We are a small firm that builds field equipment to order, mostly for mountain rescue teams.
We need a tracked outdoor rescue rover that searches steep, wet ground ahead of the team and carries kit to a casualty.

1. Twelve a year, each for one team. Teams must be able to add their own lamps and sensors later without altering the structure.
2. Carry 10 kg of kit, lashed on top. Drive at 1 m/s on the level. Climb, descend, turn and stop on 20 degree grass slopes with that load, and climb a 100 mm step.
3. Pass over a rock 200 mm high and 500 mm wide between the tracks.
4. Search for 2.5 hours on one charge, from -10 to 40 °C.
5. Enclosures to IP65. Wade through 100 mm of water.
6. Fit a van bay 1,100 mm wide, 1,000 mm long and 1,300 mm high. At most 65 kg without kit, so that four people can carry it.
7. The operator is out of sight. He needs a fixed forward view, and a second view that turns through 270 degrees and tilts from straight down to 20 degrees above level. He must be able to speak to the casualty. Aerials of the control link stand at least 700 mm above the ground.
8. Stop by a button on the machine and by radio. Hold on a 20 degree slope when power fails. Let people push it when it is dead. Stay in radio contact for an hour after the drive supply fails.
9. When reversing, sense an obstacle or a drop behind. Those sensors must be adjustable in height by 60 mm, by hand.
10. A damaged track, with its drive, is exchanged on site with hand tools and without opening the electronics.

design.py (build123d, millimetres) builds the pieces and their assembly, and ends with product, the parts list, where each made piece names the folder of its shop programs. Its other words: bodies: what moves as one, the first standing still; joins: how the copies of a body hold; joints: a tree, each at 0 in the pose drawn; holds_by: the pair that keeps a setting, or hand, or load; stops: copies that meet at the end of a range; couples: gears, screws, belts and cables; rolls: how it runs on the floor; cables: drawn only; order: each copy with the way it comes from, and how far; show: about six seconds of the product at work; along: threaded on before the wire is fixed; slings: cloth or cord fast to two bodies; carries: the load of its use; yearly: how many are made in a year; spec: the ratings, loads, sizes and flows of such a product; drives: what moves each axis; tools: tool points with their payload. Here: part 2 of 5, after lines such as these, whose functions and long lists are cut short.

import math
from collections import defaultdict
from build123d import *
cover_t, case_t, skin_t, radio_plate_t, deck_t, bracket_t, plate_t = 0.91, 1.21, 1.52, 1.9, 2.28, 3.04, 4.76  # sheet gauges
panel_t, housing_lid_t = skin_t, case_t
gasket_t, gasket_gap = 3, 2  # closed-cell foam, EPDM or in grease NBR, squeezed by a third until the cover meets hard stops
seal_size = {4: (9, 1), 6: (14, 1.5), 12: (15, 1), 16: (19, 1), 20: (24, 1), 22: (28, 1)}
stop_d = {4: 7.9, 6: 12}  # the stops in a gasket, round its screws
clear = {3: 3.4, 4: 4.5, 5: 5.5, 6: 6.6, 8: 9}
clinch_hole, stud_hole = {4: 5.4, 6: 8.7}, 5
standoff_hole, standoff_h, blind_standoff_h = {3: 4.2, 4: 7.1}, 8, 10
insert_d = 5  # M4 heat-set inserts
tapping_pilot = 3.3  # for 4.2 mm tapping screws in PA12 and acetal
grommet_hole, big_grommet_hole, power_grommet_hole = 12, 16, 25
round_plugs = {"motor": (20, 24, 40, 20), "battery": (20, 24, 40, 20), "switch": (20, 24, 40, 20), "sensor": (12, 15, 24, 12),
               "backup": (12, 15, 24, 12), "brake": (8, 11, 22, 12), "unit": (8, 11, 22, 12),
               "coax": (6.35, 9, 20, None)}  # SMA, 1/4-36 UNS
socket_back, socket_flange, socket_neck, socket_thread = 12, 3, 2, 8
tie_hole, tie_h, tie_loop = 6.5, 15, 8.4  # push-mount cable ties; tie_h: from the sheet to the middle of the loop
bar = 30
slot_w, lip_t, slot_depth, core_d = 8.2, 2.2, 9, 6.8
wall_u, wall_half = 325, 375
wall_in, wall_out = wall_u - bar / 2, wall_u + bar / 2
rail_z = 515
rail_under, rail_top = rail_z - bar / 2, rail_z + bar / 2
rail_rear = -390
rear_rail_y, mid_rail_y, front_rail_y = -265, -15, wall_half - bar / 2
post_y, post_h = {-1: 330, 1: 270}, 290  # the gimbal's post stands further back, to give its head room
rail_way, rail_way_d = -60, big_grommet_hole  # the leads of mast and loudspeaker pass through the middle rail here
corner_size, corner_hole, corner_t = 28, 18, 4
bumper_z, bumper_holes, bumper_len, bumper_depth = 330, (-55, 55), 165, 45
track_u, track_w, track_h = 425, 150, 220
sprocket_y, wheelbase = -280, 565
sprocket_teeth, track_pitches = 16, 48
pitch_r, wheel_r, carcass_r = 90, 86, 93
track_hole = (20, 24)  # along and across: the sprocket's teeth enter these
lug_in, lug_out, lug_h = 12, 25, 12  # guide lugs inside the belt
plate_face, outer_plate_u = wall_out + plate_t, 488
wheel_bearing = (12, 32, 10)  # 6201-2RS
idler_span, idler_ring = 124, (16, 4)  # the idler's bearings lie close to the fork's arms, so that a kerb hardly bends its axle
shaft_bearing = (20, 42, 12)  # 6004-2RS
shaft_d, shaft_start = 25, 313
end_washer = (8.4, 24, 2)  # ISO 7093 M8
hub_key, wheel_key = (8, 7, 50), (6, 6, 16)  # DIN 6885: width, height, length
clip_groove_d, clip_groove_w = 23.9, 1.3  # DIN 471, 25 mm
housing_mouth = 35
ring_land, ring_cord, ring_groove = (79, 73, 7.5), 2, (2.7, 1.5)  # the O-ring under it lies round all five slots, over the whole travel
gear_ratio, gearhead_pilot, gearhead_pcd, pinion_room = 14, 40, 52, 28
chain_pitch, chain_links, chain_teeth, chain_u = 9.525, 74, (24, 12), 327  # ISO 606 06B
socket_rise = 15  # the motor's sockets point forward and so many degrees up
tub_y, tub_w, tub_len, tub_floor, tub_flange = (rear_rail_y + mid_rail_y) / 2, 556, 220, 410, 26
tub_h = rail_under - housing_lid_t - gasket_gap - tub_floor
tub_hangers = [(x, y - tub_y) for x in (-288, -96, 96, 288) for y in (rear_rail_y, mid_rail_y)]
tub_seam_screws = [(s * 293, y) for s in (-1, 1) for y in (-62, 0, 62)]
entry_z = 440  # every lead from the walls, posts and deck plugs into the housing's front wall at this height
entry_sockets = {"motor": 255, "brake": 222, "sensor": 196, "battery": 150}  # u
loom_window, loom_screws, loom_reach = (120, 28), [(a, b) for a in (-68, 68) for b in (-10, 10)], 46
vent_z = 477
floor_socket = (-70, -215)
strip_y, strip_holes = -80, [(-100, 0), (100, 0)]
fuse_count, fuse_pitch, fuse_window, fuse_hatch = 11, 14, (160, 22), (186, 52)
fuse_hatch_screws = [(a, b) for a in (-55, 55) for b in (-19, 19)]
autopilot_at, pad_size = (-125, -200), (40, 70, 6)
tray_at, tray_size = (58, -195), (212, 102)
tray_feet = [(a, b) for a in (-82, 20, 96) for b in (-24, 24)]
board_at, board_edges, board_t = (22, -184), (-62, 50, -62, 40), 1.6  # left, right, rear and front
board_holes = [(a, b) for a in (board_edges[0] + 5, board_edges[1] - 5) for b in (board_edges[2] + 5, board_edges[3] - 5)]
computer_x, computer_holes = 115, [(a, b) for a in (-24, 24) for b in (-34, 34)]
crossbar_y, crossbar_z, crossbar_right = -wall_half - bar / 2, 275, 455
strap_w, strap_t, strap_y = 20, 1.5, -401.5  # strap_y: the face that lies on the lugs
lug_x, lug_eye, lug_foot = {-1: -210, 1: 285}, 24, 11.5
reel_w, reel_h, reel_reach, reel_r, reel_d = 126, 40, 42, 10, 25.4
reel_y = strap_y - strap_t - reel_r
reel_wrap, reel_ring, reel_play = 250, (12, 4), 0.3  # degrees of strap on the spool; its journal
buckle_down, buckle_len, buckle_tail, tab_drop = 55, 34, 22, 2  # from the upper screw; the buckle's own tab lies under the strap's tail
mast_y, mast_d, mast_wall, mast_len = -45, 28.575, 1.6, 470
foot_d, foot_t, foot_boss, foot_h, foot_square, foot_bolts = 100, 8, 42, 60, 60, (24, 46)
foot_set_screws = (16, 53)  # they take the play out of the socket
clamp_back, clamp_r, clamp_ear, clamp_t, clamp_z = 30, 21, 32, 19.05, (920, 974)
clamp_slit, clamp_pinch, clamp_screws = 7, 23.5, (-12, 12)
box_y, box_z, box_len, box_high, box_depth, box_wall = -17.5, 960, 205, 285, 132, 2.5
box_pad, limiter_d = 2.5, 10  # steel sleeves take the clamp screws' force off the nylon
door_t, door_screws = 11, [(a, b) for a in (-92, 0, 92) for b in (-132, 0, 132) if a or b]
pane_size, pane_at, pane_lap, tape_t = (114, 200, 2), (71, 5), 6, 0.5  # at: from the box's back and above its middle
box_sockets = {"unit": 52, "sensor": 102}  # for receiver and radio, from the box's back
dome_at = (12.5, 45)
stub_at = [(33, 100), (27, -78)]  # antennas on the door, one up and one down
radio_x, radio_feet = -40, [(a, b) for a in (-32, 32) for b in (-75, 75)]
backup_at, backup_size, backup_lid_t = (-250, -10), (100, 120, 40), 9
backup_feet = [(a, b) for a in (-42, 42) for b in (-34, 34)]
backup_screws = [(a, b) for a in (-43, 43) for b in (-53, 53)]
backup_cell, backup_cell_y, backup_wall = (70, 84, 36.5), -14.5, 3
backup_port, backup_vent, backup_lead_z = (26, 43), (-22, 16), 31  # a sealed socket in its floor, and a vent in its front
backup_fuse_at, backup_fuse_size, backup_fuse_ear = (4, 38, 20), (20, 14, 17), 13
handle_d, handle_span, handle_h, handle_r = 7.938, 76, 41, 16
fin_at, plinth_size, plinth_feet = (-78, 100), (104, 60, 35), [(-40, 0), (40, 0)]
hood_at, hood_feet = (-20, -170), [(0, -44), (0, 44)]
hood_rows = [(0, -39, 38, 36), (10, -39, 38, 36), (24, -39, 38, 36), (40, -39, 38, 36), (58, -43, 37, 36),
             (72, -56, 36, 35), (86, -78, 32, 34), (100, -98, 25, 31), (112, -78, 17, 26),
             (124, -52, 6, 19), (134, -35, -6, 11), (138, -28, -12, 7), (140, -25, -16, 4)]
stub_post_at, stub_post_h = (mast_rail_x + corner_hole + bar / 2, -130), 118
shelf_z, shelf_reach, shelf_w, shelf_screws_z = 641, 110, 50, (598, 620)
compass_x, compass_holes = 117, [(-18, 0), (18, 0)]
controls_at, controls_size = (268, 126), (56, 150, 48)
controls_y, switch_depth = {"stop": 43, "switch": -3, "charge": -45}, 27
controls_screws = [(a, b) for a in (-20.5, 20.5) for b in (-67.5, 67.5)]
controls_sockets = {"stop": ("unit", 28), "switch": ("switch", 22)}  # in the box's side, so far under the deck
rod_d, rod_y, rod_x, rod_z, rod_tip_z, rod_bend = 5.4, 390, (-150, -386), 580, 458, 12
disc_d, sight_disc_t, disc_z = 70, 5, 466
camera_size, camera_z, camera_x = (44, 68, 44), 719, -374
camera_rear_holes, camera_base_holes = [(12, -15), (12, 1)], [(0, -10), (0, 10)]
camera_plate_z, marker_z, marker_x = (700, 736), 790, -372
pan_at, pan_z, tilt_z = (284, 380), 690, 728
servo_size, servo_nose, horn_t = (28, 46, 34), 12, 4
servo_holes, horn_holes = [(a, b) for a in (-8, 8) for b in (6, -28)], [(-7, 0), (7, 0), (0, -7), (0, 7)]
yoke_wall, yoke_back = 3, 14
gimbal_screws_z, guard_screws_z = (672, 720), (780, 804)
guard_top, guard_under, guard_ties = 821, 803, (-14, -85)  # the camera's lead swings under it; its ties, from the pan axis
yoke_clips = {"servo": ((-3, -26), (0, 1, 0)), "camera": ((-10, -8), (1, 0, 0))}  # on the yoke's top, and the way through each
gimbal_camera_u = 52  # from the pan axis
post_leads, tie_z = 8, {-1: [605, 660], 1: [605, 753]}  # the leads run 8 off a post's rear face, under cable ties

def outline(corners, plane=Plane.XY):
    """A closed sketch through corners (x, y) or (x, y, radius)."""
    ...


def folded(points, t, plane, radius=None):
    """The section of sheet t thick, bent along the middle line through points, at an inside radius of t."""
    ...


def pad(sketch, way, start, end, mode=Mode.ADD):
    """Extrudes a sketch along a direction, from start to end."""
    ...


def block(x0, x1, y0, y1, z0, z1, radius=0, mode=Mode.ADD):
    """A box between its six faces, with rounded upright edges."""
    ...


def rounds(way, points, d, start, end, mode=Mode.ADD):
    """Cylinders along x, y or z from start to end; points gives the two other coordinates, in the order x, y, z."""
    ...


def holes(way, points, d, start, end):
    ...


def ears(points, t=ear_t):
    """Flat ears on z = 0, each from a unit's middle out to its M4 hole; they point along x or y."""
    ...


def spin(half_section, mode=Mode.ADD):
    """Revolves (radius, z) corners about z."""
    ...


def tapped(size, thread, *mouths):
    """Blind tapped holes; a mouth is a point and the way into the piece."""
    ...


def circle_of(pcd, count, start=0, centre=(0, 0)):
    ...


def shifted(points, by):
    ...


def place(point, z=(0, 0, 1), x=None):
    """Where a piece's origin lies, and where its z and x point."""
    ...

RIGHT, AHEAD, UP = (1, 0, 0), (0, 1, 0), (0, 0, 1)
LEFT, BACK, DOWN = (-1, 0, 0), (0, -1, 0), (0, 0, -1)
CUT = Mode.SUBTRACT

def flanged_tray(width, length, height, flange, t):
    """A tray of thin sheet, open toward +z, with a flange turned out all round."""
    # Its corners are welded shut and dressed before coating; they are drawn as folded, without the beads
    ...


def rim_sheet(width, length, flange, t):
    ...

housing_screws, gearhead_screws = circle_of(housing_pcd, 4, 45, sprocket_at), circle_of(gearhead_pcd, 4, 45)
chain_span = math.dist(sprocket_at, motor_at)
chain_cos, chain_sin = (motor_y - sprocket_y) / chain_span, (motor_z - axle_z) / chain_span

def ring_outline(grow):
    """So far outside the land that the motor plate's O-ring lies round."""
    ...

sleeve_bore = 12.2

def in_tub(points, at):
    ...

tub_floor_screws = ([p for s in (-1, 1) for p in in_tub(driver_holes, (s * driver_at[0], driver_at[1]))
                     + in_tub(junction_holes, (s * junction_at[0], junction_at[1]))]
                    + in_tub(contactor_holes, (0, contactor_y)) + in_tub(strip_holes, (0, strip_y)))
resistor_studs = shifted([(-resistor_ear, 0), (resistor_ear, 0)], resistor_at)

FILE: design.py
def make_control_housing():
    front, z = tub_len / 2, entry_z - tub_floor
    with BuildPart() as tub:
        flanged_tray(tub_w, tub_len, tub_h, tub_flange, skin_t)
        holes(UP, tub_hangers, clear[6], tub_h - skin_t, tub_h)
        holes(UP, tub_seam_screws, clear[4], tub_h - skin_t, tub_h)
        holes(UP, tub_floor_screws, clear[4], 0, skin_t)
        holes(UP, in_tub(tray_feet, tray_at), standoff_hole[4], 0, skin_t)
        holes(UP, in_tub([(0, 0)], floor_socket), 12.3, 0, skin_t)
        block(-fuse_window[0] / 2, fuse_window[0] / 2, strip_y - tub_y - fuse_window[1] / 2, strip_y - tub_y + fuse_window[1] / 2,
              0, skin_t, 3, CUT)
        holes(UP, in_tub(fuse_hatch_screws, (0, strip_y)), clinch_hole[4], 0, skin_t)
        holes(RIGHT, shifted(resistor_studs, (-tub_y, -tub_floor)), stud_hole, -tub_w / 2, tub_w / 2)
        for name, u in entry_sockets.items():
            holes(AHEAD, [(-u, z), (u, z)], round_plugs[name][3] + 0.3, front - skin_t, front)
        holes(AHEAD, [(0, vent_z - tub_floor)], 12.3, front - skin_t, front)  # pressure vent
        holes(AHEAD, shifted(loom_screws, (0, z)), clear[4], front - skin_t, front)
        w, h = loom_window
        pad(outline([(a * w / 2, z + b * h / 2, 3) for a, b in ((-1, -1), (1, -1), (1, 1), (-1, 1))], Plane.XZ),
            AHEAD, front - skin_t, front, CUT)
    return tub.part


def make_housing_lid():
    # Lies under the cross rails, and comes down with the housing; nothing passes through it
    with BuildPart() as lid:
        rim_sheet(tub_w, tub_len, tub_flange, housing_lid_t)
        holes(UP, tub_hangers, clear[6], 0, housing_lid_t)
        holes(UP, tub_seam_screws, clinch_hole[4], 0, housing_lid_t)
    return lid.part


def make_housing_gasket():
    # Between the housing's rim and its lid
    with BuildPart() as gasket:
        rim_sheet(tub_w, tub_len, tub_flange, gasket_t)
        block(-tub_w / 2, tub_w / 2, -tub_len / 2, tub_len / 2, 0, gasket_t, 3, CUT)
        holes(UP, tub_hangers, stop_d[6], 0, gasket_t)
        holes(UP, tub_seam_screws, stop_d[4] + 0.3, 0, gasket_t)
    return gasket.part


def make_fuse_hatch():
    # Under the housing's floor: four screws, and every branch fuse can be pulled from the tunnel
    with BuildPart() as hatch:
        rim_sheet(*fuse_hatch, 0, skin_t)
        holes(UP, fuse_hatch_screws, clear[4], 0, skin_t)
    return hatch.part


def make_hatch_gasket():
    w, length = fuse_window
    with BuildPart() as gasket:
        rim_sheet(*fuse_hatch, 0, gasket_t)
        block(-w / 2, w / 2, -length / 2, length / 2, 0, gasket_t, 3, CUT)
        holes(UP, fuse_hatch_screws, stop_d[4] + 0.3, 0, gasket_t)
    return gasket.part


def make_electronics_plate():
    # Carries the computer, and the power board on standoffs
    with BuildPart() as tray:
        rim_sheet(*tray_size, 0, skin_t)
        holes(UP, tray_feet, clear[4], 0, skin_t)
        holes(UP, shifted(board_holes, (board_at[0] - tray_at[0], board_at[1] - tray_at[1])), standoff_hole[3], 0, skin_t)
        holes(UP, shifted(computer_holes, (computer_x - tray_at[0], 0)), clear[3], 0, skin_t)
    return tray.part


def make_power_board():
    # A 5 V and two 12 V converters, the stop latch, and switches for the contactor and both brakes
    with BuildPart() as board:
        block(*board_edges, 0, board_t, 3)
        holes(UP, board_holes, 3.2, 0, board_t)
    return board.part


def make_autopilot_pad():
    with BuildPart() as foam:
        rim_sheet(*pad_size[:2], 0, pad_size[2])
    return foam.part


# ================================================================ crossbar straps
def make_strap_lug():
    """Stands on the crossbar; y = 0 is the face that takes the strap."""
    t = skin_t
    with BuildPart() as lug:
        pad(folded([(t / 2, lug_eye + 12), (t / 2, t / 2), (lug_foot + 13, t / 2)], t, Plane.YZ), RIGHT, -13, 13)
        holes(UP, [(0, lug_foot)], clear[6], 0, t)
        holes(AHEAD, [(0, lug_eye)], clear[6], 0, t)
    return lug.part


lug_z = crossbar_z + bar / 2 + lug_eye
strap_rise, strap_tail = rail_z - lug_z, 16
strap_eye = stop_d[6] + 0.2  # it swivels on a spacer washer, which takes the force of the lug's screw
wrap_r = reel_r + strap_t / 2
strap_lean = (wall_u - lug_x[1]) / (strap_rise + math.pi * wrap_r)  # the right strap's screw sits half a turn round the spool
strap_half, left_strap_len = strap_w / 2 * math.hypot(1, strap_lean), math.hypot(wall_u + lug_x[-1], strap_rise)


def make_left_strap():
    """Rises from its lug through the buckle's cam; a pull on its tail lifts the crossbar's left end."""
    with BuildPart() as webbing:
        block(-strap_tail, left_strap_len - buckle_down + buckle_len / 2 + buckle_tail, -strap_w / 2, strap_w / 2, 0, strap_t, 4)
        holes(UP, [(0, 0)], strap_eye, 0, strap_t)
    return webbing.part


def right_strap_run(top):
    """The right strap as it lies flat, from the lug's eye up to top."""
    corners = ((-1, -strap_tail, 4), (1, -strap_tail, 4), (1, top, 0), (-1, top, 0))
    pad(outline([(strap_lean * y + s * strap_half, y, r) for s, y, r in corners]), UP, 0, strap_t)
    holes(UP, [(0, 0)], strap_eye, 0, strap_t)


def right_strap_blank():
    """Unwound, with the hole for the reel's screw."""
    with BuildPart() as webbing:
        right_strap_run(strap_rise + math.radians(reel_wrap) * wrap_r)
        holes(UP, [(wall_u - lug_x[1], strap_rise + math.pi * wrap_r)], clear[5], 0, strap_t)
    return webbing.part


def make_right_strap():
    """Rises from its lug, and is wound on the reel."""
    lead, x, axis_z = math.tau * wrap_r * strap_lean, strap_lean * strap_rise, strap_t + reel_r
    coil = place((x, strap_rise, axis_z), RIGHT, DOWN) * Helix(lead, lead * reel_wrap / 360, wrap_r)
    with BuildPart() as webbing:
        right_strap_run(strap_rise)
        section = outline([(x - strap_half, 0), (x + strap_half, 0), (x + strap_half, strap_t), (x - strap_half, strap_t)],
                          Plane.XZ.offset(-strap_rise))
        sweep(section, coil, is_frenet=True)
        holes(UP, [(wall_u - lug_x[1], strap_rise)], clear[5], axis_z, 2 * axis_z + 1)
    return webbing.part


anchor_t = rail_rear - strap_y - tab_drop


def make_strap_anchor():
    """Closes the left rail's rear end and holds the buckle's tab off it."""
    with BuildPart() as anchor:
        block(-bar / 2, bar / 2, -bar / 2, bar / 2, 0, anchor_t, 3)
        chamfer(anchor.edges().group_by(Axis.Z)[-1], 1)
        holes(UP, [(0, 0)], clear[8], 0, anchor_t)
    return anchor.part


def make_reel_bracket():
    """On the right rail's rear end; its cheeks reach along +z."""
    t, cheek = bracket_t, reel_w / 2 - bracket_t / 2
    with BuildPart() as bracket:
        pad(folded([(-cheek, reel_reach), (-cheek, t / 2), (cheek, t / 2), (cheek, reel_reach)], t, Plane.XZ),
            AHEAD, -reel_h / 2, reel_h / 2)
        holes(UP, [(0, 0)], clear[8], 0, t)
        holes(RIGHT, [(0, rail_rear - reel_y)], reel_ring[0] + 0.2, -reel_w / 2, 0)
        holes(RIGHT, [(0, rail_rear - reel_y)], 8.2, 0, reel_w / 2)
    return bracket.part


spool_len, spool_thread = reel_w - 2 * bracket_t - reel_play, 20


def spool_section():
    r, end = reel_d / 2, spool_len / 2
    half = [(reel_r, 17), (r, 20), (r, end - 0.5), (r - 0.5, end)]
    return [(r, -z) for r, z in half[::-1]] + half


def make_reel_spool():
    """One knob turns it to lift the crossbar's right end; the knob in its other end then clamps it to the bracket's cheek."""
    with BuildPart() as spool:
        spin([(0, -spool_len / 2), *spool_section(), (0, spool_len / 2)])
        tapped(8, spool_thread, ((0, 0, -spool_len / 2), UP), ((0, 0, spool_len / 2), DOWN))
        holes(RIGHT, [(0, -reel_play / 2)], 5, -reel_r, reel_r)
    return spool.part


# ================================================================ mast and radio box
foot_bore = 28.8
foot_screws = [(a * foot_square / 2, b * foot_square / 2) for a in (-1, 1) for b in (-1, 1)]


def make_mast():
    with BuildPart() as mast:
        rounds(UP, [(0, 0)], mast_d, 0, mast_len)
        holes(UP, [(0, 0)], mast_d - 2 * mast_wall, 0, mast_len)
        holes(RIGHT, [(0, z) for z in foot_bolts], clear[6], -mast_d, mast_d)
    return mast.part


def foot_section():
    r, boss, bore = foot_d / 2, foot_boss / 2, foot_bore / 2
    return ([(r - 0.5, 0), (r, 0.5), (r, foot_t - 1), (r - 1, foot_t), (boss + 3, foot_t), (boss, foot_t + 3),
             (boss, foot_h - 2), (boss - 2, foot_h)],
            [(bore + 1, foot_h), (bore, foot_h - 1), (bore, 0)])


def make_mast_foot():
    with BuildPart() as foot:
        spin(sum(foot_section(), []))
        holes(UP, foot_screws, clear[6], 0, foot_t)
        holes(RIGHT, [(0, z) for z in foot_bolts], clear[6], -foot_boss, foot_boss)
        holes(AHEAD, [(0, z) for z in foot_set_screws], 5, 0, foot_boss)
    return foot.part


clamp_thread, clamp_bore = 13, 28.6


def clamp_corners():
    return [(-clamp_back, -clamp_r, 1), (clamp_r, -clamp_r, clamp_r - 1), (clamp_r, clamp_ear, 3), (-clamp_back, clamp_ear, 1)]


def make_mast_clamp():
    """A slit collar with a flat back for the radio box."""
    with BuildPart() as clamp:
        pad(outline(clamp_corners()), UP, 0, clamp_t)
        r, lead_in = clamp_bore / 2, 0.5
        spin([(0, 0), (r + lead_in, 0), (r, lead_in), (r, clamp_t - lead_in), (r + lead_in, clamp_t), (0, clamp_t)], CUT)
        block(-clamp_slit / 2, clamp_slit / 2, 0, clamp_ear, 0, clamp_t, mode=CUT)
        holes(RIGHT, [(clamp_pinch, clamp_t / 2)], clear[6], 0, clamp_r)
        tapped(6, clamp_thread, ((-clamp_slit / 2, clamp_pinch, clamp_t / 2), LEFT),
               *[((-clamp_back, y, clamp_t / 2), RIGHT) for y in clamp_screws])
    return clamp.part


# the radio box's own axes: x toward the rover's rear, y up, z from its back to its door
box_clamp_holes = [(box_y - mast_y + d, z - box_z) for d in clamp_screws for z in clamp_z]
radio_holes = shifted(radio_feet, (radio_x, 0))
box_x, box_y_half = box_len / 2, box_high / 2


def box_rim(inset, z0, z1, mode=Mode.ADD):
    block(inset - box_x, box_x - inset, inset - box_y_half, box_y_half - inset, z0, z1, max(10.5 - inset, 2), mode)


def make_radio_box():
    (pane_w, pane_h, pane_t), (pane_z, pane_y) = pane_size, pane_at
    with BuildPart() as box:
        box_rim(0, 0, box_depth)
        fillet(box.edges().group_by(Axis.Z)[0], 5)
        box_rim(box_wall, box_wall, box_depth - 9, CUT)
        box_rim(8, box_depth - 9, box_depth, CUT)  # leaves a land for the gasket
        rounds(UP, door_screws, 17, box_depth - 16, box_depth)
        holes(UP, door_screws, insert_d, box_depth - 12, box_depth)
        # the window in the rear wall, in a thickened frame, with a groove above and below it
        block(box_x - 5, box_x - 1, pane_y - pane_h / 2 - 22, pane_y + pane_h / 2 + 20, pane_z - pane_w / 2 - 4, box_depth - 1)
        block(box_x - pane_t - tape_t, box_x, pane_y - pane_h / 2 - 0.5, pane_y + pane_h / 2 + 0.5,
              pane_z - pane_w / 2 - 0.5, pane_z + pane_w / 2 + 0.5, mode=CUT)
        block(box_x - 5, box_x, pane_y - pane_h / 2 + pane_lap, pane_y + pane_h / 2 - pane_lap, pane_z - pane_w / 2 + pane_lap,
              pane_z + pane_w / 2 - pane_lap, mode=CUT)
        for y, start in ((pane_y + pane_h / 2 + 14, 72), (pane_y - pane_h / 2 - 16, 36)):
            block(box_x - 2, box_x, y - 4, y + 4, start, pane_z + pane_w / 2 - 4, mode=CUT)
        # pads for the clamps, each with a steel sleeve, and a seat that squeezes an O-ring by a quarter
        rounds(UP, box_clamp_holes, 21, -box_pad, 0)
        holes(UP, box_clamp_holes, limiter_d + 0.3, -box_pad, box_wall)
        holes(UP, box_clamp_holes, 15.4, -box_pad, 1.5 - box_pad)
        holes(AHEAD, [dome_at], 12.3, box_y_half - box_wall, box_y_half)
        holes(AHEAD, [(dome_at[0], z) for z in box_sockets.values()] + [(-50, 77)], 12.3, -box_y_half, box_wall - box_y_half)
    return box.part


def make_radio_door():
    """A raised frame round a sunk panel, with a boss at each screw and a notch for each antenna."""
    with BuildPart() as door:
        box_rim(0, 0, door_t)
        fillet(door.edges().group_by(Axis.Z)[-1], 3)
        block(26 - box_x, box_x - 26, 28 - box_y_half, box_y_half - 28, 4, door_t, 8, CUT)
        for x, y in stub_at:
            block(x - 11, x + 11, y, math.copysign(box_y_half, y), 4, door_t, mode=CUT)
        for s in (-1, 1):  # the frame is cored from inside
            block(s * (box_x - 23), s * (box_x - 9), 28 - box_y_half, box_y_half - 28, 0, door_t - box_wall, 2, CUT)
        rounds(UP, door_screws, 20, 0, door_t + 4)
        rounds(UP, door_screws, stop_d[4], -gasket_gap, 0)
        holes(UP, door_screws, 5.2, -gasket_gap, door_t + 4)  # wide, as the two prints shrink apart
        holes(UP, door_screws, 9, 8, door_t + 4)
        holes(UP, stub_at, clear[6], 0, door_t)
    return door.part


def make_door_gasket():
    with BuildPart() as gasket:
        box_rim(0, 0, gasket_t)
        box_rim(8, 0, gasket_t, CUT)
        rounds(UP, door_screws, 17, 0, gasket_t)
        holes(UP, door_screws, stop_d[4] + 0.6, 0, gasket_t)
    return gasket.part


def make_box_window():
    with BuildPart() as pane:
        rim_sheet(*pane_size[:2], 0, pane_size[2])
    return pane.part


def make_window_tape():
    # Foam tape that bonds the pane, and lets it grow in the sun
    w, h = pane_size[0] / 2, pane_size[1] / 2
    with BuildPart() as tape:
        rim_sheet(2 * w, 2 * h, 0, tape_t)
        block(pane_lap - w, w - pane_lap, pane_lap - h, h - pane_lap, 0, tape_t, 1, CUT)
    return tape.part


def make_radio_plate():
    # Spreads the clamps' load inside the box and carries radio and receiver
    with BuildPart() as plate:
        rim_sheet(164, 180, 0, radio_plate_t)
        holes(UP, box_clamp_holes, clear[6], 0, radio_plate_t)
        holes(UP, radio_holes, standoff_hole[4], 0, radio_plate_t)
    return plate.part


# ================================================================ fittings on the deck
def make_backup_case():
    """Holds the battery that keeps computer and radios alive when the drive packs sag."""
    (w, length, h), wall, (fuse_x, fuse_y, fuse_z) = backup_size, backup_wall, backup_fuse_at
    with BuildPart() as case:
        block(-w / 2, w / 2, -length / 2, length / 2, 0, h, 7)
        block(wall - w / 2, w / 2 - wall, wall - length / 2, length / 2 - wall, wall, h, 4, CUT)
        for x, y in backup_screws:
            block(x - 6, x + 6, y - 6, y + 6, 0, h, 3)
        holes(UP, backup_screws, insert_d, h - 12, h)
        rounds(UP, backup_feet, 11, 0, 14)
        holes(UP, backup_feet, tapping_pilot, 0, 12)
        rib = backup_cell_y + backup_cell[1] / 2 + 0.5
        side = backup_cell[0] / 2 + 0.5
        for x0, x1, y0 in ((-side - 2, side + 2, rib), (-side - 2, -side, 2 - length / 2), (side, side + 2, 2 - length / 2)):
            block(x0, x1, y0, rib + 2, 0, 24)  # a fence round the battery
        block(fuse_x - 6, fuse_x + 6, rib, length / 2 - 1, 0, fuse_z)  # carries the fuse holder
        holes(UP, [(fuse_x, fuse_y + backup_fuse_ear)], tapping_pilot, fuse_z - 13, fuse_z)
        holes(UP, [backup_port], 12.3, 0, wall)
        holes(AHEAD, [backup_vent], 12.3, length / 2 - wall, length / 2)
        # an arched recess in the rear wall
        pad(outline([(-22, 12), (26, 12), (26, 34, 14), (-22, 34, 14)], Plane.XZ), AHEAD, -length / 2, 1.5 - length / 2, CUT)
    return case.part


def make_backup_lid():
    w, length, _ = backup_size
    with BuildPart() as lid:
        block(-w / 2, w / 2, -length / 2, length / 2, 0, backup_lid_t, 7)
        fillet(lid.edges().group_by(Axis.Z)[-1], 3)
        block(3 - w / 2, w / 2 - 3, 14 - length / 2, length / 2 - 14, 0, backup_lid_t - 4, 4, CUT)
        block(2 - w / 2, w / 2 - 2, 14, 17, 0, backup_lid_t - 2)  # holds the battery down
        block(-backup_cell[0] / 2, backup_cell[0] / 2, 14, 17, -gasket_gap, 0)
        rounds(UP, backup_screws, stop_d[4], -gasket_gap, 0)
        holes(UP, backup_screws, clear[4], -gasket_gap, backup_lid_t)
        holes(UP, backup_screws, 8.5, 6, backup_lid_t)
        holes(UP, [(-handle_span / 2, 0), (handle_span / 2, 0)], clear[4], 0, backup_lid_t)
    return lid.part


def make_backup_gasket():
    # On the case's rim
    w, length, _ = backup_size
    with BuildPart() as gasket:
        block(-w / 2, w / 2, -length / 2, length / 2, 0, gasket_t, 7)
        block(4 - w / 2, w / 2 - 4, 14 - length / 2, length / 2 - 14, 0, gasket_t, 3, CUT)
        holes(UP, backup_screws, stop_d[4] + 0.1, 0, gasket_t)
    return gasket.part


controls_wall, controls_stop_d, controls_post = 2.5, 9, 15


def controls_rim(z0, z1):
    """The switch box's outline."""
    w, length = controls_size[0] / 2, controls_size[1] / 2
    block(-w, w, -length, length, z0, z1, 6)


def controls_opening(land, z0, z1):
    """The way into the switch box, between its screws."""
    w, length = controls_size[0] / 2 - land, controls_size[1] / 2 - controls_post
    block(-w, w, -length, length, z0, z1, 2, CUT)


def make_switch_box():
    # Closes round the backs of stop button, main switch and charging socket; z = 0 is the deck's underside
    (w, _, h), land = controls_size, -gasket_gap
    with BuildPart() as box:
        controls_rim(-h, land)
        pad(outline([(a * (w / 2 - controls_wall), b * (controls_size[1] / 2 - controls_wall), 3.5)
                     for a, b in ((-1, -1), (1, -1), (1, 1), (-1, 1))]), UP, controls_wall - h, land - 12, CUT)
        controls_opening(controls_wall, land - 12, land - 3)
        controls_opening(6, land - 3, land)  # leaves a land for the gasket
        rounds(UP, controls_screws, controls_stop_d, land, 0)
        holes(UP, controls_screws, insert_d, -10, 0)
        for name, (kind, below) in controls_sockets.items():
            holes(RIGHT, [(controls_y[name], -below)], round_plugs[kind][3] + 0.3, -w / 2, controls_wall - w / 2)
    return box.part


def make_switch_gasket():
    with BuildPart() as gasket:
        controls_rim(0, gasket_t)
        controls_opening(6, 0, gasket_t)
        holes(UP, controls_screws, controls_stop_d + 0.4, 0, gasket_t)
    return gasket.part


def bent_rod(corners, d, radius):
    with BuildLine() as path:
        FilletPolyline(*corners, radius=radius)
    with BuildSketch(Plane(corners[0], z_dir=Vector(corners[1]) - Vector(corners[0]))) as section:
        Circle(d / 2)
    sweep(section.sketch, path.line)


handle_thread = 8


def make_handle():
    ends = [(-handle_span / 2, 0), (handle_span / 2, 0)]
    with BuildPart() as handle:
        bent_rod([(*ends[0], 0), (*ends[0], handle_h), (*ends[1], handle_h), (*ends[1], 0)], handle_d, handle_r)
        tapped(4, handle_thread, *[((*end, 0), UP) for end in ends])
    return handle.part


def make_antenna_plinth():
    w, length, h = plinth_size
    with BuildPart() as plinth:
        block(-w / 2, w / 2, -length / 2, length / 2, 0, h, 12)
        fillet(plinth.edges().group_by(Axis.Z)[-1], 4)
        block(2.5 - w / 2, w / 2 - 2.5, 2.5 - length / 2, length / 2 - 2.5, 0, h - 3, 9.5, CUT)
        rounds(UP, plinth_feet, 11, 0, h - 1)
        holes(UP, plinth_feet, tapping_pilot, 0, 14)
        holes(UP, [(0, 0)], 12.3, 0, h)
    return plinth.part


def ovals(rows):
    """Level ellipses from rows of height, left end, right end and half the depth."""
    sections = []
    for z, left, right, half in rows:
        with BuildSketch(Plane(((left + right) / 2, 0, z))) as section:
            Ellipse((right - left) / 2, half)
        sections.append(section.sketch.face())
    return sections


def make_speaker_hood():
    """A beaked rain cowl over the loudspeaker."""
    room = [(0, -36, 35, 33), (10, -36, 35, 33), (24, -36, 35, 33), (40, -36, 35, 33), (58, -39, 34, 33),
            (72, -51, 33, 32), (86, -70, 29, 31), (100, -79, 21, 27), (112, -64, 13, 21), (124, -42, 1, 14)]
    with BuildPart() as hood:
        loft(ovals(hood_rows))
        ears(hood_feet)
        loft(ovals(room), mode=CUT)
        for z in (26, 34, 42, 50):  # sound slots toward the front
            block(-16, 16, 20, 40, z, z + 4, mode=CUT)
    return hood.part


def make_compass_shelf():
    """x = 0 lies on the post, z = 0 is the shelf's top."""
    t, foot = bracket_t, shelf_screws_z[0] - 10 - shelf_z
    with BuildPart() as shelf:
        pad(folded([(t / 2, foot), (t / 2, -t / 2), (shelf_reach, -t / 2)], t, Plane.XZ), AHEAD, -shelf_w / 2, shelf_w / 2)
        holes(RIGHT, [(0, z - shelf_z) for z in shelf_screws_z], clear[6], 0, t)
        holes(UP, shifted(compass_holes, (compass_x - stub_post_at[0] - bar / 2, 0)), clear[4], -t, 0)
    return shelf.part


rod_foot_z, rod_threads = rail_top - 9, (22, 20)
rod_corners = [(0, 0, 0), (0, 0, rod_z - rod_foot_z), (rod_x[1] - rod_x[0], 0, rod_z - rod_foot_z),
               (rod_x[1] - rod_x[0], 0, rod_tip_z - rod_foot_z)]


def make_sight_rod():
    """Hangs the yellow disc over the left track's nose, where the gimbal's camera sees it. A knock bends it; a hand bends it back."""
    with BuildPart() as rod:
        bent_rod(rod_corners, rod_d, rod_bend)
        for (x, y, z), length in zip(rod_corners[::3], rod_threads):  # M6, rolled
            rounds(UP, [(x, y)], 6, z, z + length)
    return rod.part


def make_sight_disc():
    with BuildPart() as disc:
        rounds(UP, [(0, 0)], disc_d, 0, sight_disc_t)
        holes(UP, [(0, 0)], clear[6], 0, sight_disc_t)
    return disc.part


rod_plate_screws = [(-14, 0), (14, 0)]


def make_rod_plate():
    # Holds the sight rod ahead of the front rail
    reach = rod_y - front_rail_y
    with BuildPart() as plate:
        pad(outline([(-26, -12, 4), (26, -12, 4), (26, 12, 4), (11, reach + 11, 6), (-11, reach + 11, 6), (-26, 12, 4)]), UP, 0, bracket_t)
        holes(UP, rod_plate_screws + [(0, reach)], clear[6], 0, bracket_t)
    return plate.part


# ================================================================ cameras
def make_camera_plate():
    """On the left post's front; x = 0 at the post, y = 0 at the camera's height."""
    reach, (low, high) = camera_x + wall_u, [z - camera_z for z in camera_plate_z]
    with BuildPart() as plate:
        pad(outline([(reach + 4, -23, 3), (-15, -23), (-15, low - 11, 3), (15, low - 11, 3), (15, high + 11, 3),
                     (-15, high + 11, 3), (-15, 9), (reach + 4, 9, 3)]), UP, 0, bracket_t)
        holes(UP, [(0, low), (0, high)], clear[6], 0, bracket_t)
        holes(UP, shifted(camera_rear_holes, (reach, 0)), clear[4], 0, bracket_t)
    return plate.part


marker_screws = [(0, -12), (0, 12)]


def make_marker_plate():
    """Across the left post's head: a marker lamp at one end, a loop at the other."""
    with BuildPart() as plate:
        pad(outline([(-60, -14, 8), (-15, -22, 6), (54, -22, 8), (54, 22, 8), (-15, 22, 6), (-60, 14, 8)]), UP, 0, bracket_t)
        block(22, 46, -14, 14, 0, bracket_t, 5, CUT)
        holes(UP, marker_screws, clear[6], 0, bracket_t)
        holes(UP, [(marker_x + wall_u, 0)], 12.3, 0, bracket_t)
    return plate.part


pan_servo_z = pan_z - horn_t - servo_size[2]


def make_gimbal_bracket():
    """An angle from the right post to the pan servo; the origin is on the pan axis, at the shelf's top."""
    t, post, web = plate_t, post_y[1] - pan_at[1], wall_in - pan_at[0]
    radius = 1.5 * t
    with BuildPart() as bracket:
        pad(folded([(-16, -t / 2), (web - t / 2, -t / 2), (web - t / 2, 10)], t, Plane.XZ, radius), AHEAD, post - 15, 16)
        pad(outline([(-16, -40), (-16, post - 15), (-4, post - 15), (-4, post + 15)]), UP, -t, 0, CUT)
        pad(outline([(post - 15, radius + 1), (16, radius + 1), (16, 16, 3), (-24, 32, 20), (post + 24, 32, 8), (post + 16, 82, 4),
                     (post - 15, 82, 3)], Plane.YZ), RIGHT, web - t, web)
        holes(RIGHT, [(post, z - pan_servo_z) for z in gimbal_screws_z], clear[6], web - t, web)
        holes(UP, servo_holes, clear[3], -t, 0)
    return bracket.part


def make_gimbal_guard():
    """Fends branches off the gimbal, and carries its leads from the pan axis to the post. The origin is on that axis, at its top."""
    t, post, web, tip = deck_t, post_y[1] - pan_at[1], wall_in - pan_at[0], 6
    low, under = guard_screws_z[0] - 11 - guard_top, guard_under - guard_top
    with BuildPart() as guard:
        # its flange covers the leads, and its lower edge is cut back for their swing
        pad(folded([(-10, -t / 2), (web - t / 2, -t / 2), (web - t / 2, -10)], t, Plane.XZ), AHEAD, post - 15, tip)
        pad(outline([(post - 15, low, 3), (post + 15, low, 3), (post + 50, under, 10), (tip, under, 4), (tip, -2.5 * t),
                     (post - 15, -2.5 * t)], Plane.YZ), RIGHT, web - t, web)
        holes(RIGHT, [(post, z - guard_top) for z in guard_screws_z], clear[6], web - t, web)
        holes(UP, [(0, y) for y in guard_ties], tie_hole, -t, 0)
    return guard.part


gimbal_lead_d, yoke_room = 3, 0.4
yoke_top = tilt_z + servo_size[0] / 2 + yoke_room + yoke_wall
clip_z = yoke_top + gimbal_lead_d / 2 + 0.5


def make_pan_yoke():
    """Sits on the pan servo's horn and takes the tilt servo from its -x side."""
    w, length, deep = servo_size
    axis, room = tilt_z - pan_z, yoke_room
    y0, y1, x0 = servo_nose - length - room, servo_nose + room, yoke_back - deep + 2
    with BuildPart() as yoke:
        block(x0, yoke_back + yoke_wall, y0 - yoke_wall, y1 + yoke_wall, 0, yoke_top - pan_z, 2)
        block(x0, yoke_back, y0, y1, yoke_wall, axis + w / 2 + room, mode=CUT)
        holes(UP, horn_holes, clear[3], 0, yoke_wall)
        holes(UP, horn_holes, 6.5, yoke_wall, 2 * axis)  # for the driver
        holes(RIGHT, [(b, axis + a) for a, b in servo_holes], clear[3], yoke_back, yoke_back + yoke_wall)
        block(x0, yoke_back - deep / 2 + 6.5, y0 - yoke_wall, y0, axis - 6.5, axis + 6.5, mode=CUT)  # for the servo's plug
        for point, way in yoke_clips.values():  # each lead snaps in through the slit
            with BuildSketch(Plane(place((*point, clip_z - pan_z), way, UP))) as clip:
                Rectangle(6.4, 6.4)
                Circle(gimbal_lead_d / 2 + 0.1, mode=CUT)
                Rectangle(4, gimbal_lead_d - 0.6, align=(Align.MIN, Align.CENTER), mode=CUT)
            pad(clip.sketch, way, -2.5, 2.5)
    return yoke.part


tilt_horn_u = servo_size[2] + horn_t - yoke_back

def make_camera_saddle():
    """x = 0 lies on the tilt servo's horn, with the origin on its axis."""
    t, floor, middle = skin_t, -camera_size[2] / 2, tilt_horn_u - gimbal_camera_u
    with BuildPart() as saddle:
        pad(folded([(-t / 2, 13), (-t / 2, floor - t / 2), (middle - 12, floor - t / 2)], t, Plane.XZ), AHEAD, -17, 17)
        holes(RIGHT, horn_holes, clear[3], -t, 0)
        holes(UP, shifted(camera_base_holes, (middle, 0)), clear[4], floor - t, floor)
    return saddle.part


# ================================================================ standard parts
button_head = {3: (5.7, 1.65, 2), 4: (7.6, 2.2, 2.5), 5: (9.5, 2.75, 3), 6: (10.5, 3.3, 4), 8: (14, 4.4, 5)}  # across, high, key
cap_head, hex_head = {4: (7, 4, 3), 6: (10, 6, 5), 8: (13, 8, 6)}, {8: 5.3}
nut_size = {("ISO4032", 6): (10, 5.2), ("ISO4032", 8): (13, 6.8), ("ISO4035", 6): (10, 3), ("ISO4035", 8): (13, 4),
            ("ISO7040", 5): (8, 4.7), ("ISO7040", 6): (10, 5.2)}
washer_size = {6: (6.4, 12, 1.6), 8: (8.4, 16, 1.6)}
clinch_body = {4: (stop_d[4], gasket_gap), 6: (11, 4)}


def hexagon(across_flats, z0, z1, mode=Mode.ADD):
    pad(outline(circle_of(across_flats / math.cos(math.pi / 6), 6)), UP, z0, z1, mode)


def standard_part(code):
    """A screw, nut, washer or insert from its catalogue name."""
    # Clinched nuts, studs and standoffs lock by a serrated head and a groove that the sheet flows into; neither is drawn
    kind, size = code.split()
    d, length = [*map(float, size.lstrip("M").split("x")), 0][:2]
    r = d / 2
    tip = [(0, -length), (r - 0.12 * d, -length), (r, 0.12 * d - length)]
    with BuildPart() as part:
        if kind == "ISO7380":
            across, high, key = button_head[d]
            spin([*tip, (r, 0), (across / 2, 0), (across / 2, 0.15 * high), (0.45 * across, 0.4 * high),
                  (0.2 * across + 0.3, high), (0, high)])
            hexagon(key, 0.45 * high, high, CUT)
        elif kind == "ISO4762":
            across, high, key = cap_head[d]
            spin([*tip, (r, 0), (across / 2, 0), (across / 2, 0.9 * high), (across / 2 - 0.1 * high, high), (0, high)])
            hexagon(key, 0.45 * high, high, CUT)
        elif kind == "ISO4017":
            spin([*tip, (r, 0), (0, 0)])
            hexagon(nut_size["ISO4032", d][0], 0, hex_head[d])
        elif kind == "ISO10642":
            spin([*tip, (r, -0.62 * d), (1.12 * d, 0), (0, 0)])
            hexagon(0.6 * d, -0.4 * d, 0, CUT)
        elif kind == "TAPPING":
            spin([(0, -length), (0.1 * d, -length), (r, 0.8 * d - length), (r, 0), (0.95 * d, 0), (0.95 * d, 0.48 * d),
                  (0.62 * d, 0.83 * d), (0, 0.83 * d)])
            for a, b in ((0.5 * d, 0.1 * d), (0.1 * d, 0.5 * d)):
                block(-a, a, -b, b, 0.4 * d, d, mode=CUT)
        elif kind == "ISO4026":
            spin([*tip, (r, 0), (0, 0)])
            hexagon(r, -0.39 * length, 0, CUT)
        elif kind == "ISO7089":
            bore, across, high = washer_size[d]
            spin([(bore / 2, 0), (across / 2, 0), (across / 2, high), (bore / 2, high)])
        elif kind == "CLINCH":
            (across, high), shank = clinch_body[d], clinch_hole[d] / 2
            spin([(r, -0.9), (shank, -0.9), (shank, 0), (across / 2, 0), (across / 2, high), (r, high)])
        elif kind == "STANDOFF":
            spin([(r, 0), (standoff_hole[d] / 2, 0), (standoff_hole[d] / 2, length), (r, length)])
        elif kind == "STUD":
            spin([(0, 0), (r, 0), (r, length - 0.12 * d), (r - 0.12 * d, length), (0, length)])
        elif kind == "ORING":
            Torus(r + length / 2, length / 2)
        elif kind == "INSERT":
            spin([(r, -length), (r + 0.5, -length), (r + 0.5, 0), (r, 0)])
        else:
            across, high = nut_size[kind, d]
            hexagon(across, 0, high)
            if kind == "ISO7040":
                spin([(0, high), (0.47 * across, high), (0.4 * across, high + 0.3 * d), (0, high + 0.3 * d)])
            holes(UP, [(0, 0)], d, 0, 2 * high)
    return part.part


def ring(inside, outside, z0, z1):
    with BuildPart() as part:
        spin([(inside / 2, z0), (outside / 2, z0), (outside / 2, z1), (inside / 2, z1)])
    return part.part


def make_wide_washer():
    return ring(6.4, 18, 0, washer_size[6][2])


def make_end_washer():
    return ring(*end_washer[:2], 0, end_washer[2])


def make_idler_ring():
    return ring(sleeve_bore, idler_ring[0], 0, idler_ring[1])


blind_nut_thread = (-0.9, 7)


def make_blind_nut():
    # Its closed end keeps water from the screw's thread; serrations and groove aren't drawn
    with BuildPart() as nut:
        rounds(UP, [(0, 0)], clinch_hole[6], blind_nut_thread[0], 0)
        rounds(UP, [(0, 0)], clinch_body[6][0], 0, blind_nut_thread[1] + 1.5)
        holes(UP, [(0, 0)], 6, *blind_nut_thread)
    return nut.part


def make_motor_plate_ring():
    """An O-ring, as it lies in its groove; it is squeezed by a quarter."""
    (groove_w, groove_depth), r = ring_groove, ring_cord / 2
    path = ring_outline(groove_w / 2).wire().moved(Pos(0, 0, groove_depth - r))
    with BuildPart() as seal:
        with BuildSketch(Plane(path @ 0, z_dir=path % 0)) as cord:
            Circle(r)
        sweep(cord.sketch, path)
    return seal.part


def make_stop_washer():
    return ring(6.4, stop_d[6], 0, gasket_gap)


def make_limiter():
    return ring(clear[6], limiter_d, 0, box_pad + box_wall)


def make_reel_journal():
    return ring(8.4, reel_ring[0], 0, reel_ring[1])


def make_lashing_eye():
    with BuildPart() as eye:
        spin([(0, -13), (3, -13), (3, 0), (8.5, 0), (8.5, 3), (5, 6), (0, 6)])
        with Locations(place((0, 0, 16), AHEAD)):
            Torus(11, 3)
    return eye.part


def make_blind_standoff():
    # Its closed head is clinched flush into the housing's floor, and keeps the floor tight; head and groove aren't drawn
    with BuildPart() as standoff:
        rounds(UP, [(0, 0)], standoff_hole[4], 0, blind_standoff_h)
        holes(UP, [(0, 0)], 4, 2, blind_standoff_h)
    return standoff.part


def screw_seal(size):
    # A steel ring takes the screw's force, and the rubber bead in it is squeezed by a quarter; all is drawn as rubber
    (across, t), r = seal_size[size], size / 2
    with BuildPart() as seal:
        spin([(r, -t / 6), (r + 1.4, -t / 6), (r + 1.4, 0), (across / 2, 0), (across / 2, t), (r + 1.4, t), (r + 1.4, 7 * t / 6),
              (r, 7 * t / 6)])
    return seal.part


def make_seal_m4():
    return screw_seal(4)


def make_seal_m6():
    return screw_seal(6)


def gland_seal(size):
    """Flat rubber, squeezed by a sixth."""
    across, t = seal_size[size]
    return ring(size, across, -t / 10, 1.1 * t)


def make_seal_m12():
    return gland_seal(12)


def make_seal_m16():
    return gland_seal(16)


def make_seal_m20():
    return gland_seal(20)


def make_seal_m22():
    return gland_seal(22)


def make_cable_tie():
    """Round a post, and round the leads on its +y side."""
    with BuildPart() as tie:
        for grow, mode in ((1.2, Mode.ADD), (0, CUT)):
            h, top, r = bar / 2 + grow, bar / 2 + post_leads + 2 + grow, 2 + grow
            pad(outline([(-h, -h, r), (h, -h, r), (h, h + 2, r), (h - 4, top, r), (4 - h, top, r), (-h, h + 2, r)]), UP, -2.4, 2.4, mode)
        block(-3, 3, top + 0.6, top + 5, -3.8, 3.8)
    return tie.part


def mount_tie(sheet):
    """A tie on a foot that snaps into a hole; z = 0 is the sheet's face, and the lead runs along x."""
    r = tie_hole / 2
    with BuildPart() as tie:
        spin([(0, -sheet - 3), (r - 1, -sheet - 3), (r + 0.4, -sheet), (r - 0.05, -sheet), (r - 0.05, 0), (6, 0), (6, 1.2), (2, 2.4),
              (2, tie_h - tie_loop / 2 - 0.4), (0, tie_h - tie_loop / 2 - 0.4)])
        holes(UP, [(0, 0)], tie_hole - 2.4, -sheet - 3, 0)
        rounds(RIGHT, [(0, tie_h)], tie_loop + 2.4, -2.4, 2.4)
        holes(RIGHT, [(0, tie_h)], tie_loop, -3, 3)
    return tie.part


def make_tray_tie():
    return mount_tie(cover_t)


def make_deck_tie():
    return mount_tie(deck_t)


def make_shaft_bearing_inner():
    return ring(shaft_bearing[0], 27, 0, shaft_bearing[2])


def make_shaft_bearing_outer():
    return ring(27.6, shaft_bearing[1], 0, shaft_bearing[2])


def make_wheel_bearing_inner():
    return ring(wheel_bearing[0], 18.4, 0, wheel_bearing[2])


def make_wheel_bearing_outer():
    return ring(19, wheel_bearing[1], 0, wheel_bearing[2])


def make_shaft_seal():
    """DIN 3760, with a dust lip."""
    r, lip = shaft_bearing[1] / 2, shaft_d / 2
    with BuildPart() as seal:
        spin([(r - 2, 0), (r, 0), (r, 7), (lip, 7), (lip, 6.4), (lip + 1.2, 5.2), (lip, 2.4), (lip, 1.8),
              (lip + 2.4, 2), (lip + 2.8, 5), (r - 2, 5)])
    return seal.part


def make_housing_plug():
    """A cap over the shaft's end screw; z = 0 is the end of the housing's pilot."""
    r = housing_mouth / 2
    with BuildPart() as plug:
        spin([(0, 3), (r - 4.5, 3), (r - 3, 1), (r - 3, -3.5), (r, -3.5), (r, 0), (r + 2.5, 0), (r + 2.5, 1), (r - 2.5, 4.5), (0, 4.5)])
    return plug.part


def make_circlip():
    with BuildPart() as clip:
        spin([(clip_groove_d / 2, 0), (15, 0), (15, 1.2), (clip_groove_d / 2, 1.2)])
        block(-20, 0, -1.5, 1.5, 0, 1.2, mode=CUT)
    return clip.part


def parallel_key(width, high, length):
    with BuildPart() as key:
        with BuildSketch():
            SlotOverall(length, width)
        extrude(amount=high)
    return key.part


def make_hub_key():
    return parallel_key(*hub_key)


def make_chain_wheel_key():
    return parallel_key(*wheel_key)


def make_slot_nut():
    """z = 0 is the profile's face; the slot runs along x. Its spring ball presses on the slot's floor, and keeps it where it is put."""
    half = [(3.9, -0.6), (3.9, -lip_t), (7.5, -lip_t), (7.5, -5), (4.6, -8)]
    with BuildPart() as nut:
        pad(outline(half + [(-y, z) for y, z in half[::-1]], Plane.YZ), RIGHT, -8, 8)
        holes(UP, [(0, 0)], 6, -8, 0)
        with Locations((5.5, 0, 1.75 - slot_depth)):
            Sphere(1.75)
    return nut.part


def make_corner_bracket():
    a, t = corner_size, corner_t
    with BuildPart() as bracket:
        pad(outline([(0, 0), (a, 0), (a, t), (t, a), (0, a)], Plane.XZ), AHEAD, -12, 12)
        block(t, a, -9, 9, t, a, mode=CUT)
        holes(UP, [(corner_hole, 0)], clear[6], 0, t)
        holes(RIGHT, [(0, corner_hole)], clear[6], 0, t)
    return bracket.part


def make_end_cap():
    with BuildPart() as cap:
        block(-bar / 2, bar / 2, -bar / 2, bar / 2, 0, 3, 2)
        rounds(UP, [(0, 0)], core_d + 0.08, -8, 0)  # a ribbed pin
    return cap.part


def make_mast_cap():
    r, ribs = mast_d / 2, mast_d / 2 - mast_wall + 0.04
    with BuildPart() as cap:
        spin([(0, -12), (ribs - 1, -12), (ribs, -10), (ribs, 0), (r, 0), (r, 5, 3), (0, 5)])
    return cap.part


def make_bumper():
    with BuildPart() as bumper:
        pad(outline([(-15, 0), (15, 0), (15, bumper_depth, 13), (-15, bumper_depth, 13)], Plane.YZ), RIGHT, -bumper_len / 2, bumper_len / 2)
        pad(outline([(-9, 9, 2), (9, 9, 2), (9, bumper_depth - 6, 8), (-9, bumper_depth - 6, 8)], Plane.YZ), RIGHT,
            -bumper_len / 2, bumper_len / 2, CUT)
        holes(UP, [(d, 0) for d in bumper_holes], clear[6], 0, 3)
        holes(UP, [(d, 0) for d in bumper_holes], 14, 3, bumper_depth)
    return bumper.part


def make_reel_knob():
    with BuildPart() as knob:
        spin([(0, -18), (4, -18), (4, 0), (11, 0), (11, 10), (28, 14), (28, 28, 5), (0, 28)])
        holes(UP, circle_of(66, 7), 16, 0, 28)
    return knob.part


def make_bar_knob():
    # Clamps the crossbar to a rear leg by hand
    with BuildPart() as knob:
        spin([(0, -40), (3, -40), (3, 0), (7, 0), (7, 8), (16, 10), (16, 21, 3), (0, 21)])
        holes(UP, circle_of(38, 7), 10, 0, 21)
    return knob.part


def make_strap_buckle():
    # Along x on its strap; the webbing's turn under the cam, and the tab's sewn loop round the bar, are drawn straight
    half, end = strap_w / 2, buckle_len / 2
    with BuildPart() as buckle:
        block(-end, end, -half - 4, half + 4, -tab_drop - 2.5, 6, 4)
        pad(outline([(-14, 6), (13, 6), (13, 10, 3), (2, 10, 3)], Plane.XZ), AHEAD, -half, half)
        block(-end, end, -half - 0.3, half + 0.3, 0, strap_t, mode=CUT)
        block(0, end, -half, half, -tab_drop, 0, mode=CUT)
    return buckle.part


def make_buckle_tab():
    with BuildPart() as tab:
        block(0, buckle_down + 12, -strap_w / 2, strap_w / 2, -tab_drop, strap_t - tab_drop, 4)
        holes(UP, [(buckle_down, 0)], clear[8], -tab_drop, 0)
    return tab.part


def make_cable_gland():
    """M16, IP68, with a 10 mm thread of 1.5 pitch toward -z."""
    with BuildPart() as gland:
        spin([(0, -10), (8, -10), (8, 5), (10, 5), (10, 14), (7.5, 19), (0, 19)])
        hexagon(19, 0, 3.5)
        hexagon(19, 5.5, 13)
        holes(UP, [(0, 0)], 8.4, -10, 19)
    return gland.part


def lock_nut(thread):
    with BuildPart() as nut:
        hexagon(thread + 4, 0, 4)
        holes(UP, [(0, 0)], thread, 0, 4)
    return nut.part


def make_small_lock_nut():
    return lock_nut(12)


def make_large_lock_nut():
    return lock_nut(16)


def make_socket_nut():
    return lock_nut(20)


def grommet(hole, sheet, bore):
    """Keeps a lead off the sheet's edge; the walls and the space under the deck are open, and drain."""
    r = hole / 2
    with BuildPart() as part:
        spin([(bore / 2, -sheet - 1.5), (r + 0.3, -sheet - 1.5), (r + 0.8, -sheet), (r, -sheet), (r, 0), (r + 2, 0),
              (r + 1.5, 2), (bore / 2, 2)])
    return part.part


def make_cover_grommet():
    return grommet(big_grommet_hole, cover_t, 11)


def make_cover_power_grommet():
    return grommet(power_grommet_hole, cover_t, 14)


def make_panel_grommet():
    return grommet(power_grommet_hole, panel_t, 14)


def make_plate_grommet():
    return grommet(big_grommet_hole, plate_t, 5)


def make_plate_power_grommet():
    return grommet(power_grommet_hole, plate_t, 9.5)


def make_rail_grommet():
    return grommet(rail_way_d, bar, 12)


def make_deck_grommet():
    return grommet(grommet_hole, deck_t, 4.6)


def make_lamp_grommet():
    return grommet(grommet_hole, panel_t, 6)


boot_h = 36


def make_mast_lead_boot():
    r = big_grommet_hole / 2
    with BuildPart() as boot:
        spin([(3.2, -deck_t - 2), (r + 0.3, -deck_t - 2), (r + 0.8, -deck_t), (r, -deck_t), (r, 0), (17, 0),
              (17, 4), (11, 12), (6, boot_h), (3.2, boot_h)])
    return boot.part


def make_vent_plug():
    with BuildPart() as vent:
        spin([(0, -10), (6, -10), (6, 3), (7.5, 3), (7.5, 7, 2), (0, 7)])
        hexagon(16, 0, 3)
        holes(UP, [(0, 0)], 6, -10, 5)
    return vent.part


def round_plug(kind):
    """Screws onto its socket at z = 0; the lead leaves its back."""
    # Its coupling ring turns on the keyed body; the two are drawn as one
    thread_d, across, length, _ = round_plugs[kind]
    bore, r = thread_d / 2, across / 2
    with BuildPart() as part:
        spin([(bore, 0), (r, 0), (r, 11), (r - 1, 12), (0.65 * r, length), (0, length), (0, socket_thread + 0.6),
              (bore, socket_thread + 0.6)])
    return part.part


def wall_socket(kind):
    """Its flange lies on z = 0; the plug's thread stands out, and a 1.5 mm thread goes through the wall."""
    thread_d, _, _, wall_thread = round_plugs[kind]
    with BuildPart() as socket:
        rounds(UP, [(0, 0)], wall_thread, -socket_back, 0)
        hexagon(wall_thread + 4, 0, socket_flange)
        rounds(UP, [(0, 0)], thread_d, socket_flange, socket_flange + socket_neck + socket_thread)
    return socket.part


def make_motor_plug():
    return round_plug("motor")


def make_battery_plug():
    return round_plug("battery")


def make_sensor_plug():
    return round_plug("sensor")


def make_brake_plug():
    return round_plug("brake")


def make_switch_plug():
    return round_plug("switch")


def make_backup_plug():
    return round_plug("backup")


def make_unit_plug():
    return round_plug("unit")


def make_coax_plug():
    return round_plug("coax")


def make_motor_socket():
    return wall_socket("motor")


def make_battery_socket():
    return wall_socket("battery")


def make_sensor_socket():
    return wall_socket("sensor")


def make_brake_socket():
    return wall_socket("brake")


def make_switch_socket():
    return wall_socket("switch")


def make_backup_socket():
    return wall_socket("backup")


def make_unit_socket():
    return wall_socket("unit")


def loom_face(grow):
    """The loom plug's section, keyed by one cut corner."""
    a, b = loom_window[0] / 2 + grow, loom_window[1] / 2 + grow
    return outline([(-a, -b, 3), (a, -b, 3), (a, b - 5), (a - 5, b), (-a, b, 3)])


def make_loom_socket():
    """x along the wall, z out of it."""
    with BuildPart() as socket:
        block(-80, 80, -22, 22, 0, 9, 6)
        with BuildSketch() as groove:
            RectangleRounded(157, 41, 5)
            RectangleRounded(150, 34, 1.5, mode=CUT)
        pad(groove.sketch, UP, 0, 2, CUT)
        pad(loom_face(-0.5), UP, -socket_back, 0)
        pad(loom_face(3), UP, 9, 18)
        pad(loom_face(0), UP, 4, 18, CUT)
        holes(UP, loom_screws, 4, 0, 8)
    return socket.part


def make_loom_seal():
    with BuildPart() as seal:
        with BuildSketch(Plane.XY.offset(-0.5)):
            RectangleRounded(155.6, 39.6, 4.3)
            RectangleRounded(151.4, 35.4, 2.2, mode=CUT)
        extrude(amount=2.5)
    return seal.part


def make_loom_plug():
    # The loom is crimped into it and tested on a bench; each of its leads ends in a round plug, which passes every hole on its way
    with BuildPart() as part:
        pad(loom_face(0.02), UP, 4, 18)
        pad(loom_face(3), UP, 18, loom_reach)
    return part.part


# ================================================================ bought: track, chain and gearmotor
def belt_stations(offset):
    """Places along the belt's pitch line, one a pitch: local y runs along it, and local z points outward."""
    pitch, turn, stations = 2 * wheelbase / (track_pitches - sprocket_teeth), 180 / (sprocket_teeth / 2), []
    for k in range(track_pitches // 2):
        step = k + offset
        run, angle = (0, step * turn) if step <= sprocket_teeth / 2 else ((step - sprocket_teeth / 2) * pitch, 180)
        here = Pos(0, run - wheelbase / 2, 0) * Rot(angle, 0, 0) * Pos(0, 0, pitch_r)
        stations += [here, Rot(180, 0, 0) * here]
    return stations


def make_rubber_track():
    """Endless corded belt with split cross cleats, a central row of drive holes and two rows of guide lugs."""
    tread, root, w = track_h / 2 - pitch_r, carcass_r - pitch_r - 2, track_w / 2
    with BuildPart() as cleats:
        for s in (-1, 1):
            foot = outline([(s * 4, -7), (s * w, -7), (s * w, 7), (s * 4, 7)], Plane.XY.offset(root))
            loft([foot, outline([(s * 7, -4), (s * (w - 7), -4), (s * (w - 7), 4), (s * 7, 4)], Plane.XY.offset(tread))])
            foot = outline([(s * lug_in, -8), (s * lug_out, -8), (s * lug_out, 8), (s * lug_in, 8)], Plane.XY.offset(wheel_r - pitch_r + 1))
            tip = [(s * (lug_in + 2), -3), (s * (lug_out - 2), -3), (s * (lug_out - 2), 3), (s * (lug_in + 2), 3)]
            loft([foot, outline(tip, Plane.XY.offset(wheel_r - pitch_r - lug_h))])
    with BuildPart() as track:
        with BuildSketch(Plane.YZ):
            SlotCenterToCenter(wheelbase, 2 * carcass_r)
            SlotCenterToCenter(wheelbase, 2 * wheel_r, mode=CUT)
        extrude(amount=w, both=True)
        with Locations(*belt_stations(0)):
            Box(track_hole[1], track_hole[0], 16, mode=CUT)
        with Locations(*belt_stations(0.5)):
            add(cleats.part.solids())
    return track.part


chain_r = [chain_pitch / 2 / math.sin(math.pi / z) for z in chain_teeth]
chain_roller_d, chain_inner_w = 6.35, 5.72


def make_roller_chain():
    # Along x from the large wheel's centre; its plates are drawn as two bands
    (big, small), (many, few) = chain_r, chain_teeth
    seated = [circle_of(2 * big, many, 90 - math.degrees(math.asin(chain_sin)))[:many // 2 + 1],
              circle_of(2 * small, few, -60, (chain_span, 0))[:5]]
    free = (chain_links - many // 2 - 4) // 2
    rollers = seated[0] + seated[1]
    for a, b in ((seated[0][-1], seated[1][0]), (seated[1][-1], seated[0][0])):
        lean = math.copysign(small, b[1])
        for k in range(1, free):
            x = a[0] + (b[0] - a[0]) * k / free
            rollers.append((x, math.copysign(big + (small - big) * x / chain_span, lean)))
    with BuildPart() as chain:
        with BuildSketch():
            for grow, mode in ((4.1, Mode.ADD), (-4.1, CUT)):
                tilt = math.asin((big - small) / chain_span)
                p, q = [(x + (r + grow) * math.sin(tilt), (r + grow) * math.cos(tilt)) for x, r in ((0, big), (chain_span, small))]
                with BuildLine():
                    ThreePointArc(p, (-big - grow, 0), (p[0], -p[1]))
                    Line((p[0], -p[1]), (q[0], -q[1]))
                    ThreePointArc((q[0], -q[1]), (chain_span + small + grow, 0), q)
                    Line(q, p)
                make_face(mode=mode)
        extrude(amount=chain_inner_w / 2 + 2.4, both=True)
        block(-50, chain_span + 50, -50, 50, -chain_inner_w / 2, chain_inner_w / 2, mode=CUT)
        rounds(UP, rollers, chain_roller_d, -chain_inner_w / 2, chain_inner_w / 2)
    return chain.part


gearhead_shoulder = 4  # from its mounting face
# across, and where the hub ends and its set screws lie; ISO 606 lets the pinion's hub be 26.2 across at most
wheel_hub, pinion_hub = (42, -14, -9), (25, plate_face + plate_t - gearhead_shoulder - chain_u, 9)
pinion_bore, pinion_screws = 14, (AHEAD, LEFT)  # off the keyway, where the hub's wall is whole


def chain_wheel(teeth, r, hub, bore, key_w, key_top, screws):
    """ISO 606 wheel with its teeth about z = 0, a hub on one side, and a keyway toward +x."""
    hub_d, hub_end, screw_z = hub
    with BuildPart() as wheel:
        spin([(0, -2.65), (r + 1, -2.65), (r + 2.8, -1.6), (r + 2.8, 1.6), (r + 1, 2.65), (0, 2.65)])
        with BuildSketch():
            with PolarLocations(r, teeth):
                Circle(chain_roller_d / 2 + 0.1)
                Polygon((-0.6, -3.1), (4, -5), (4, 5), (-0.6, 3.1), align=None)
        extrude(amount=2.65, both=True, mode=CUT)
        rounds(UP, [(0, 0)], hub_d, 0, hub_end)
        holes(UP, [(0, 0)], bore, -20, 20)
        block(0, key_top, -key_w / 2, key_w / 2, -20, 20, mode=CUT)
        for way in screws:
            with Locations(place((0, 0, screw_z), way)):
                Cylinder(2.5, hub_d / 2, align=(Align.CENTER, Align.CENTER, Align.MIN), mode=CUT)
    return wheel.part


def make_chain_wheel():
    return chain_wheel(chain_teeth[0], chain_r[0], wheel_hub, shaft_bearing[0], wheel_key[0], 12.8, [RIGHT])


def make_chain_pinion():
    # Its hub reaches through the track plate, and seats on the shoulder of the gearhead's shaft
    return chain_wheel(chain_teeth[1], chain_r[1], pinion_hub, pinion_bore, 5, 9.3, pinion_screws)


# the gearmotor, along z from its mounting face: gearhead, motor, brake, encoder
adapter_z, gearhead_end, stator_end, brake_end, encoder_end = 53, 58, 100, 124, 140
motor_pilot, motor_pcd = 47, 73
motor_screws = circle_of(motor_pcd, 4)
motor_leads = {"motor": (79, 45), "brake": (112, 32), "sensor": (132, 23)}  # height and body radius at each socket
lever_z, lever_reach, lever_swing = 112, 78, 10


def lead_socket(name):
    """Toward -x."""
    z, r = motor_leads[name]
    rounds(RIGHT, [(0, z)], round_plugs[name][0], -r - socket_neck - socket_thread, 4 - r)


def make_gearhead_case():
    """With an adapter flange that takes the motor's pilot; its ring of holes lets the motor's sockets point any way."""
    with BuildPart() as case:
        spin([(8.55, -3), (gearhead_pilot / 2 - 0.5, -3), (gearhead_pilot / 2, -2.5), (gearhead_pilot / 2, 0),
              (30, 0), (30, adapter_z), (42, adapter_z),
              (42, gearhead_end), (motor_pilot / 2, gearhead_end), (motor_pilot / 2, 18), (8.55, 18)])
        holes(UP, gearhead_screws, 5, 0, 10)
        holes(UP, circle_of(motor_pcd, 12, socket_rise), clear[4], adapter_z, gearhead_end)
    return case.part
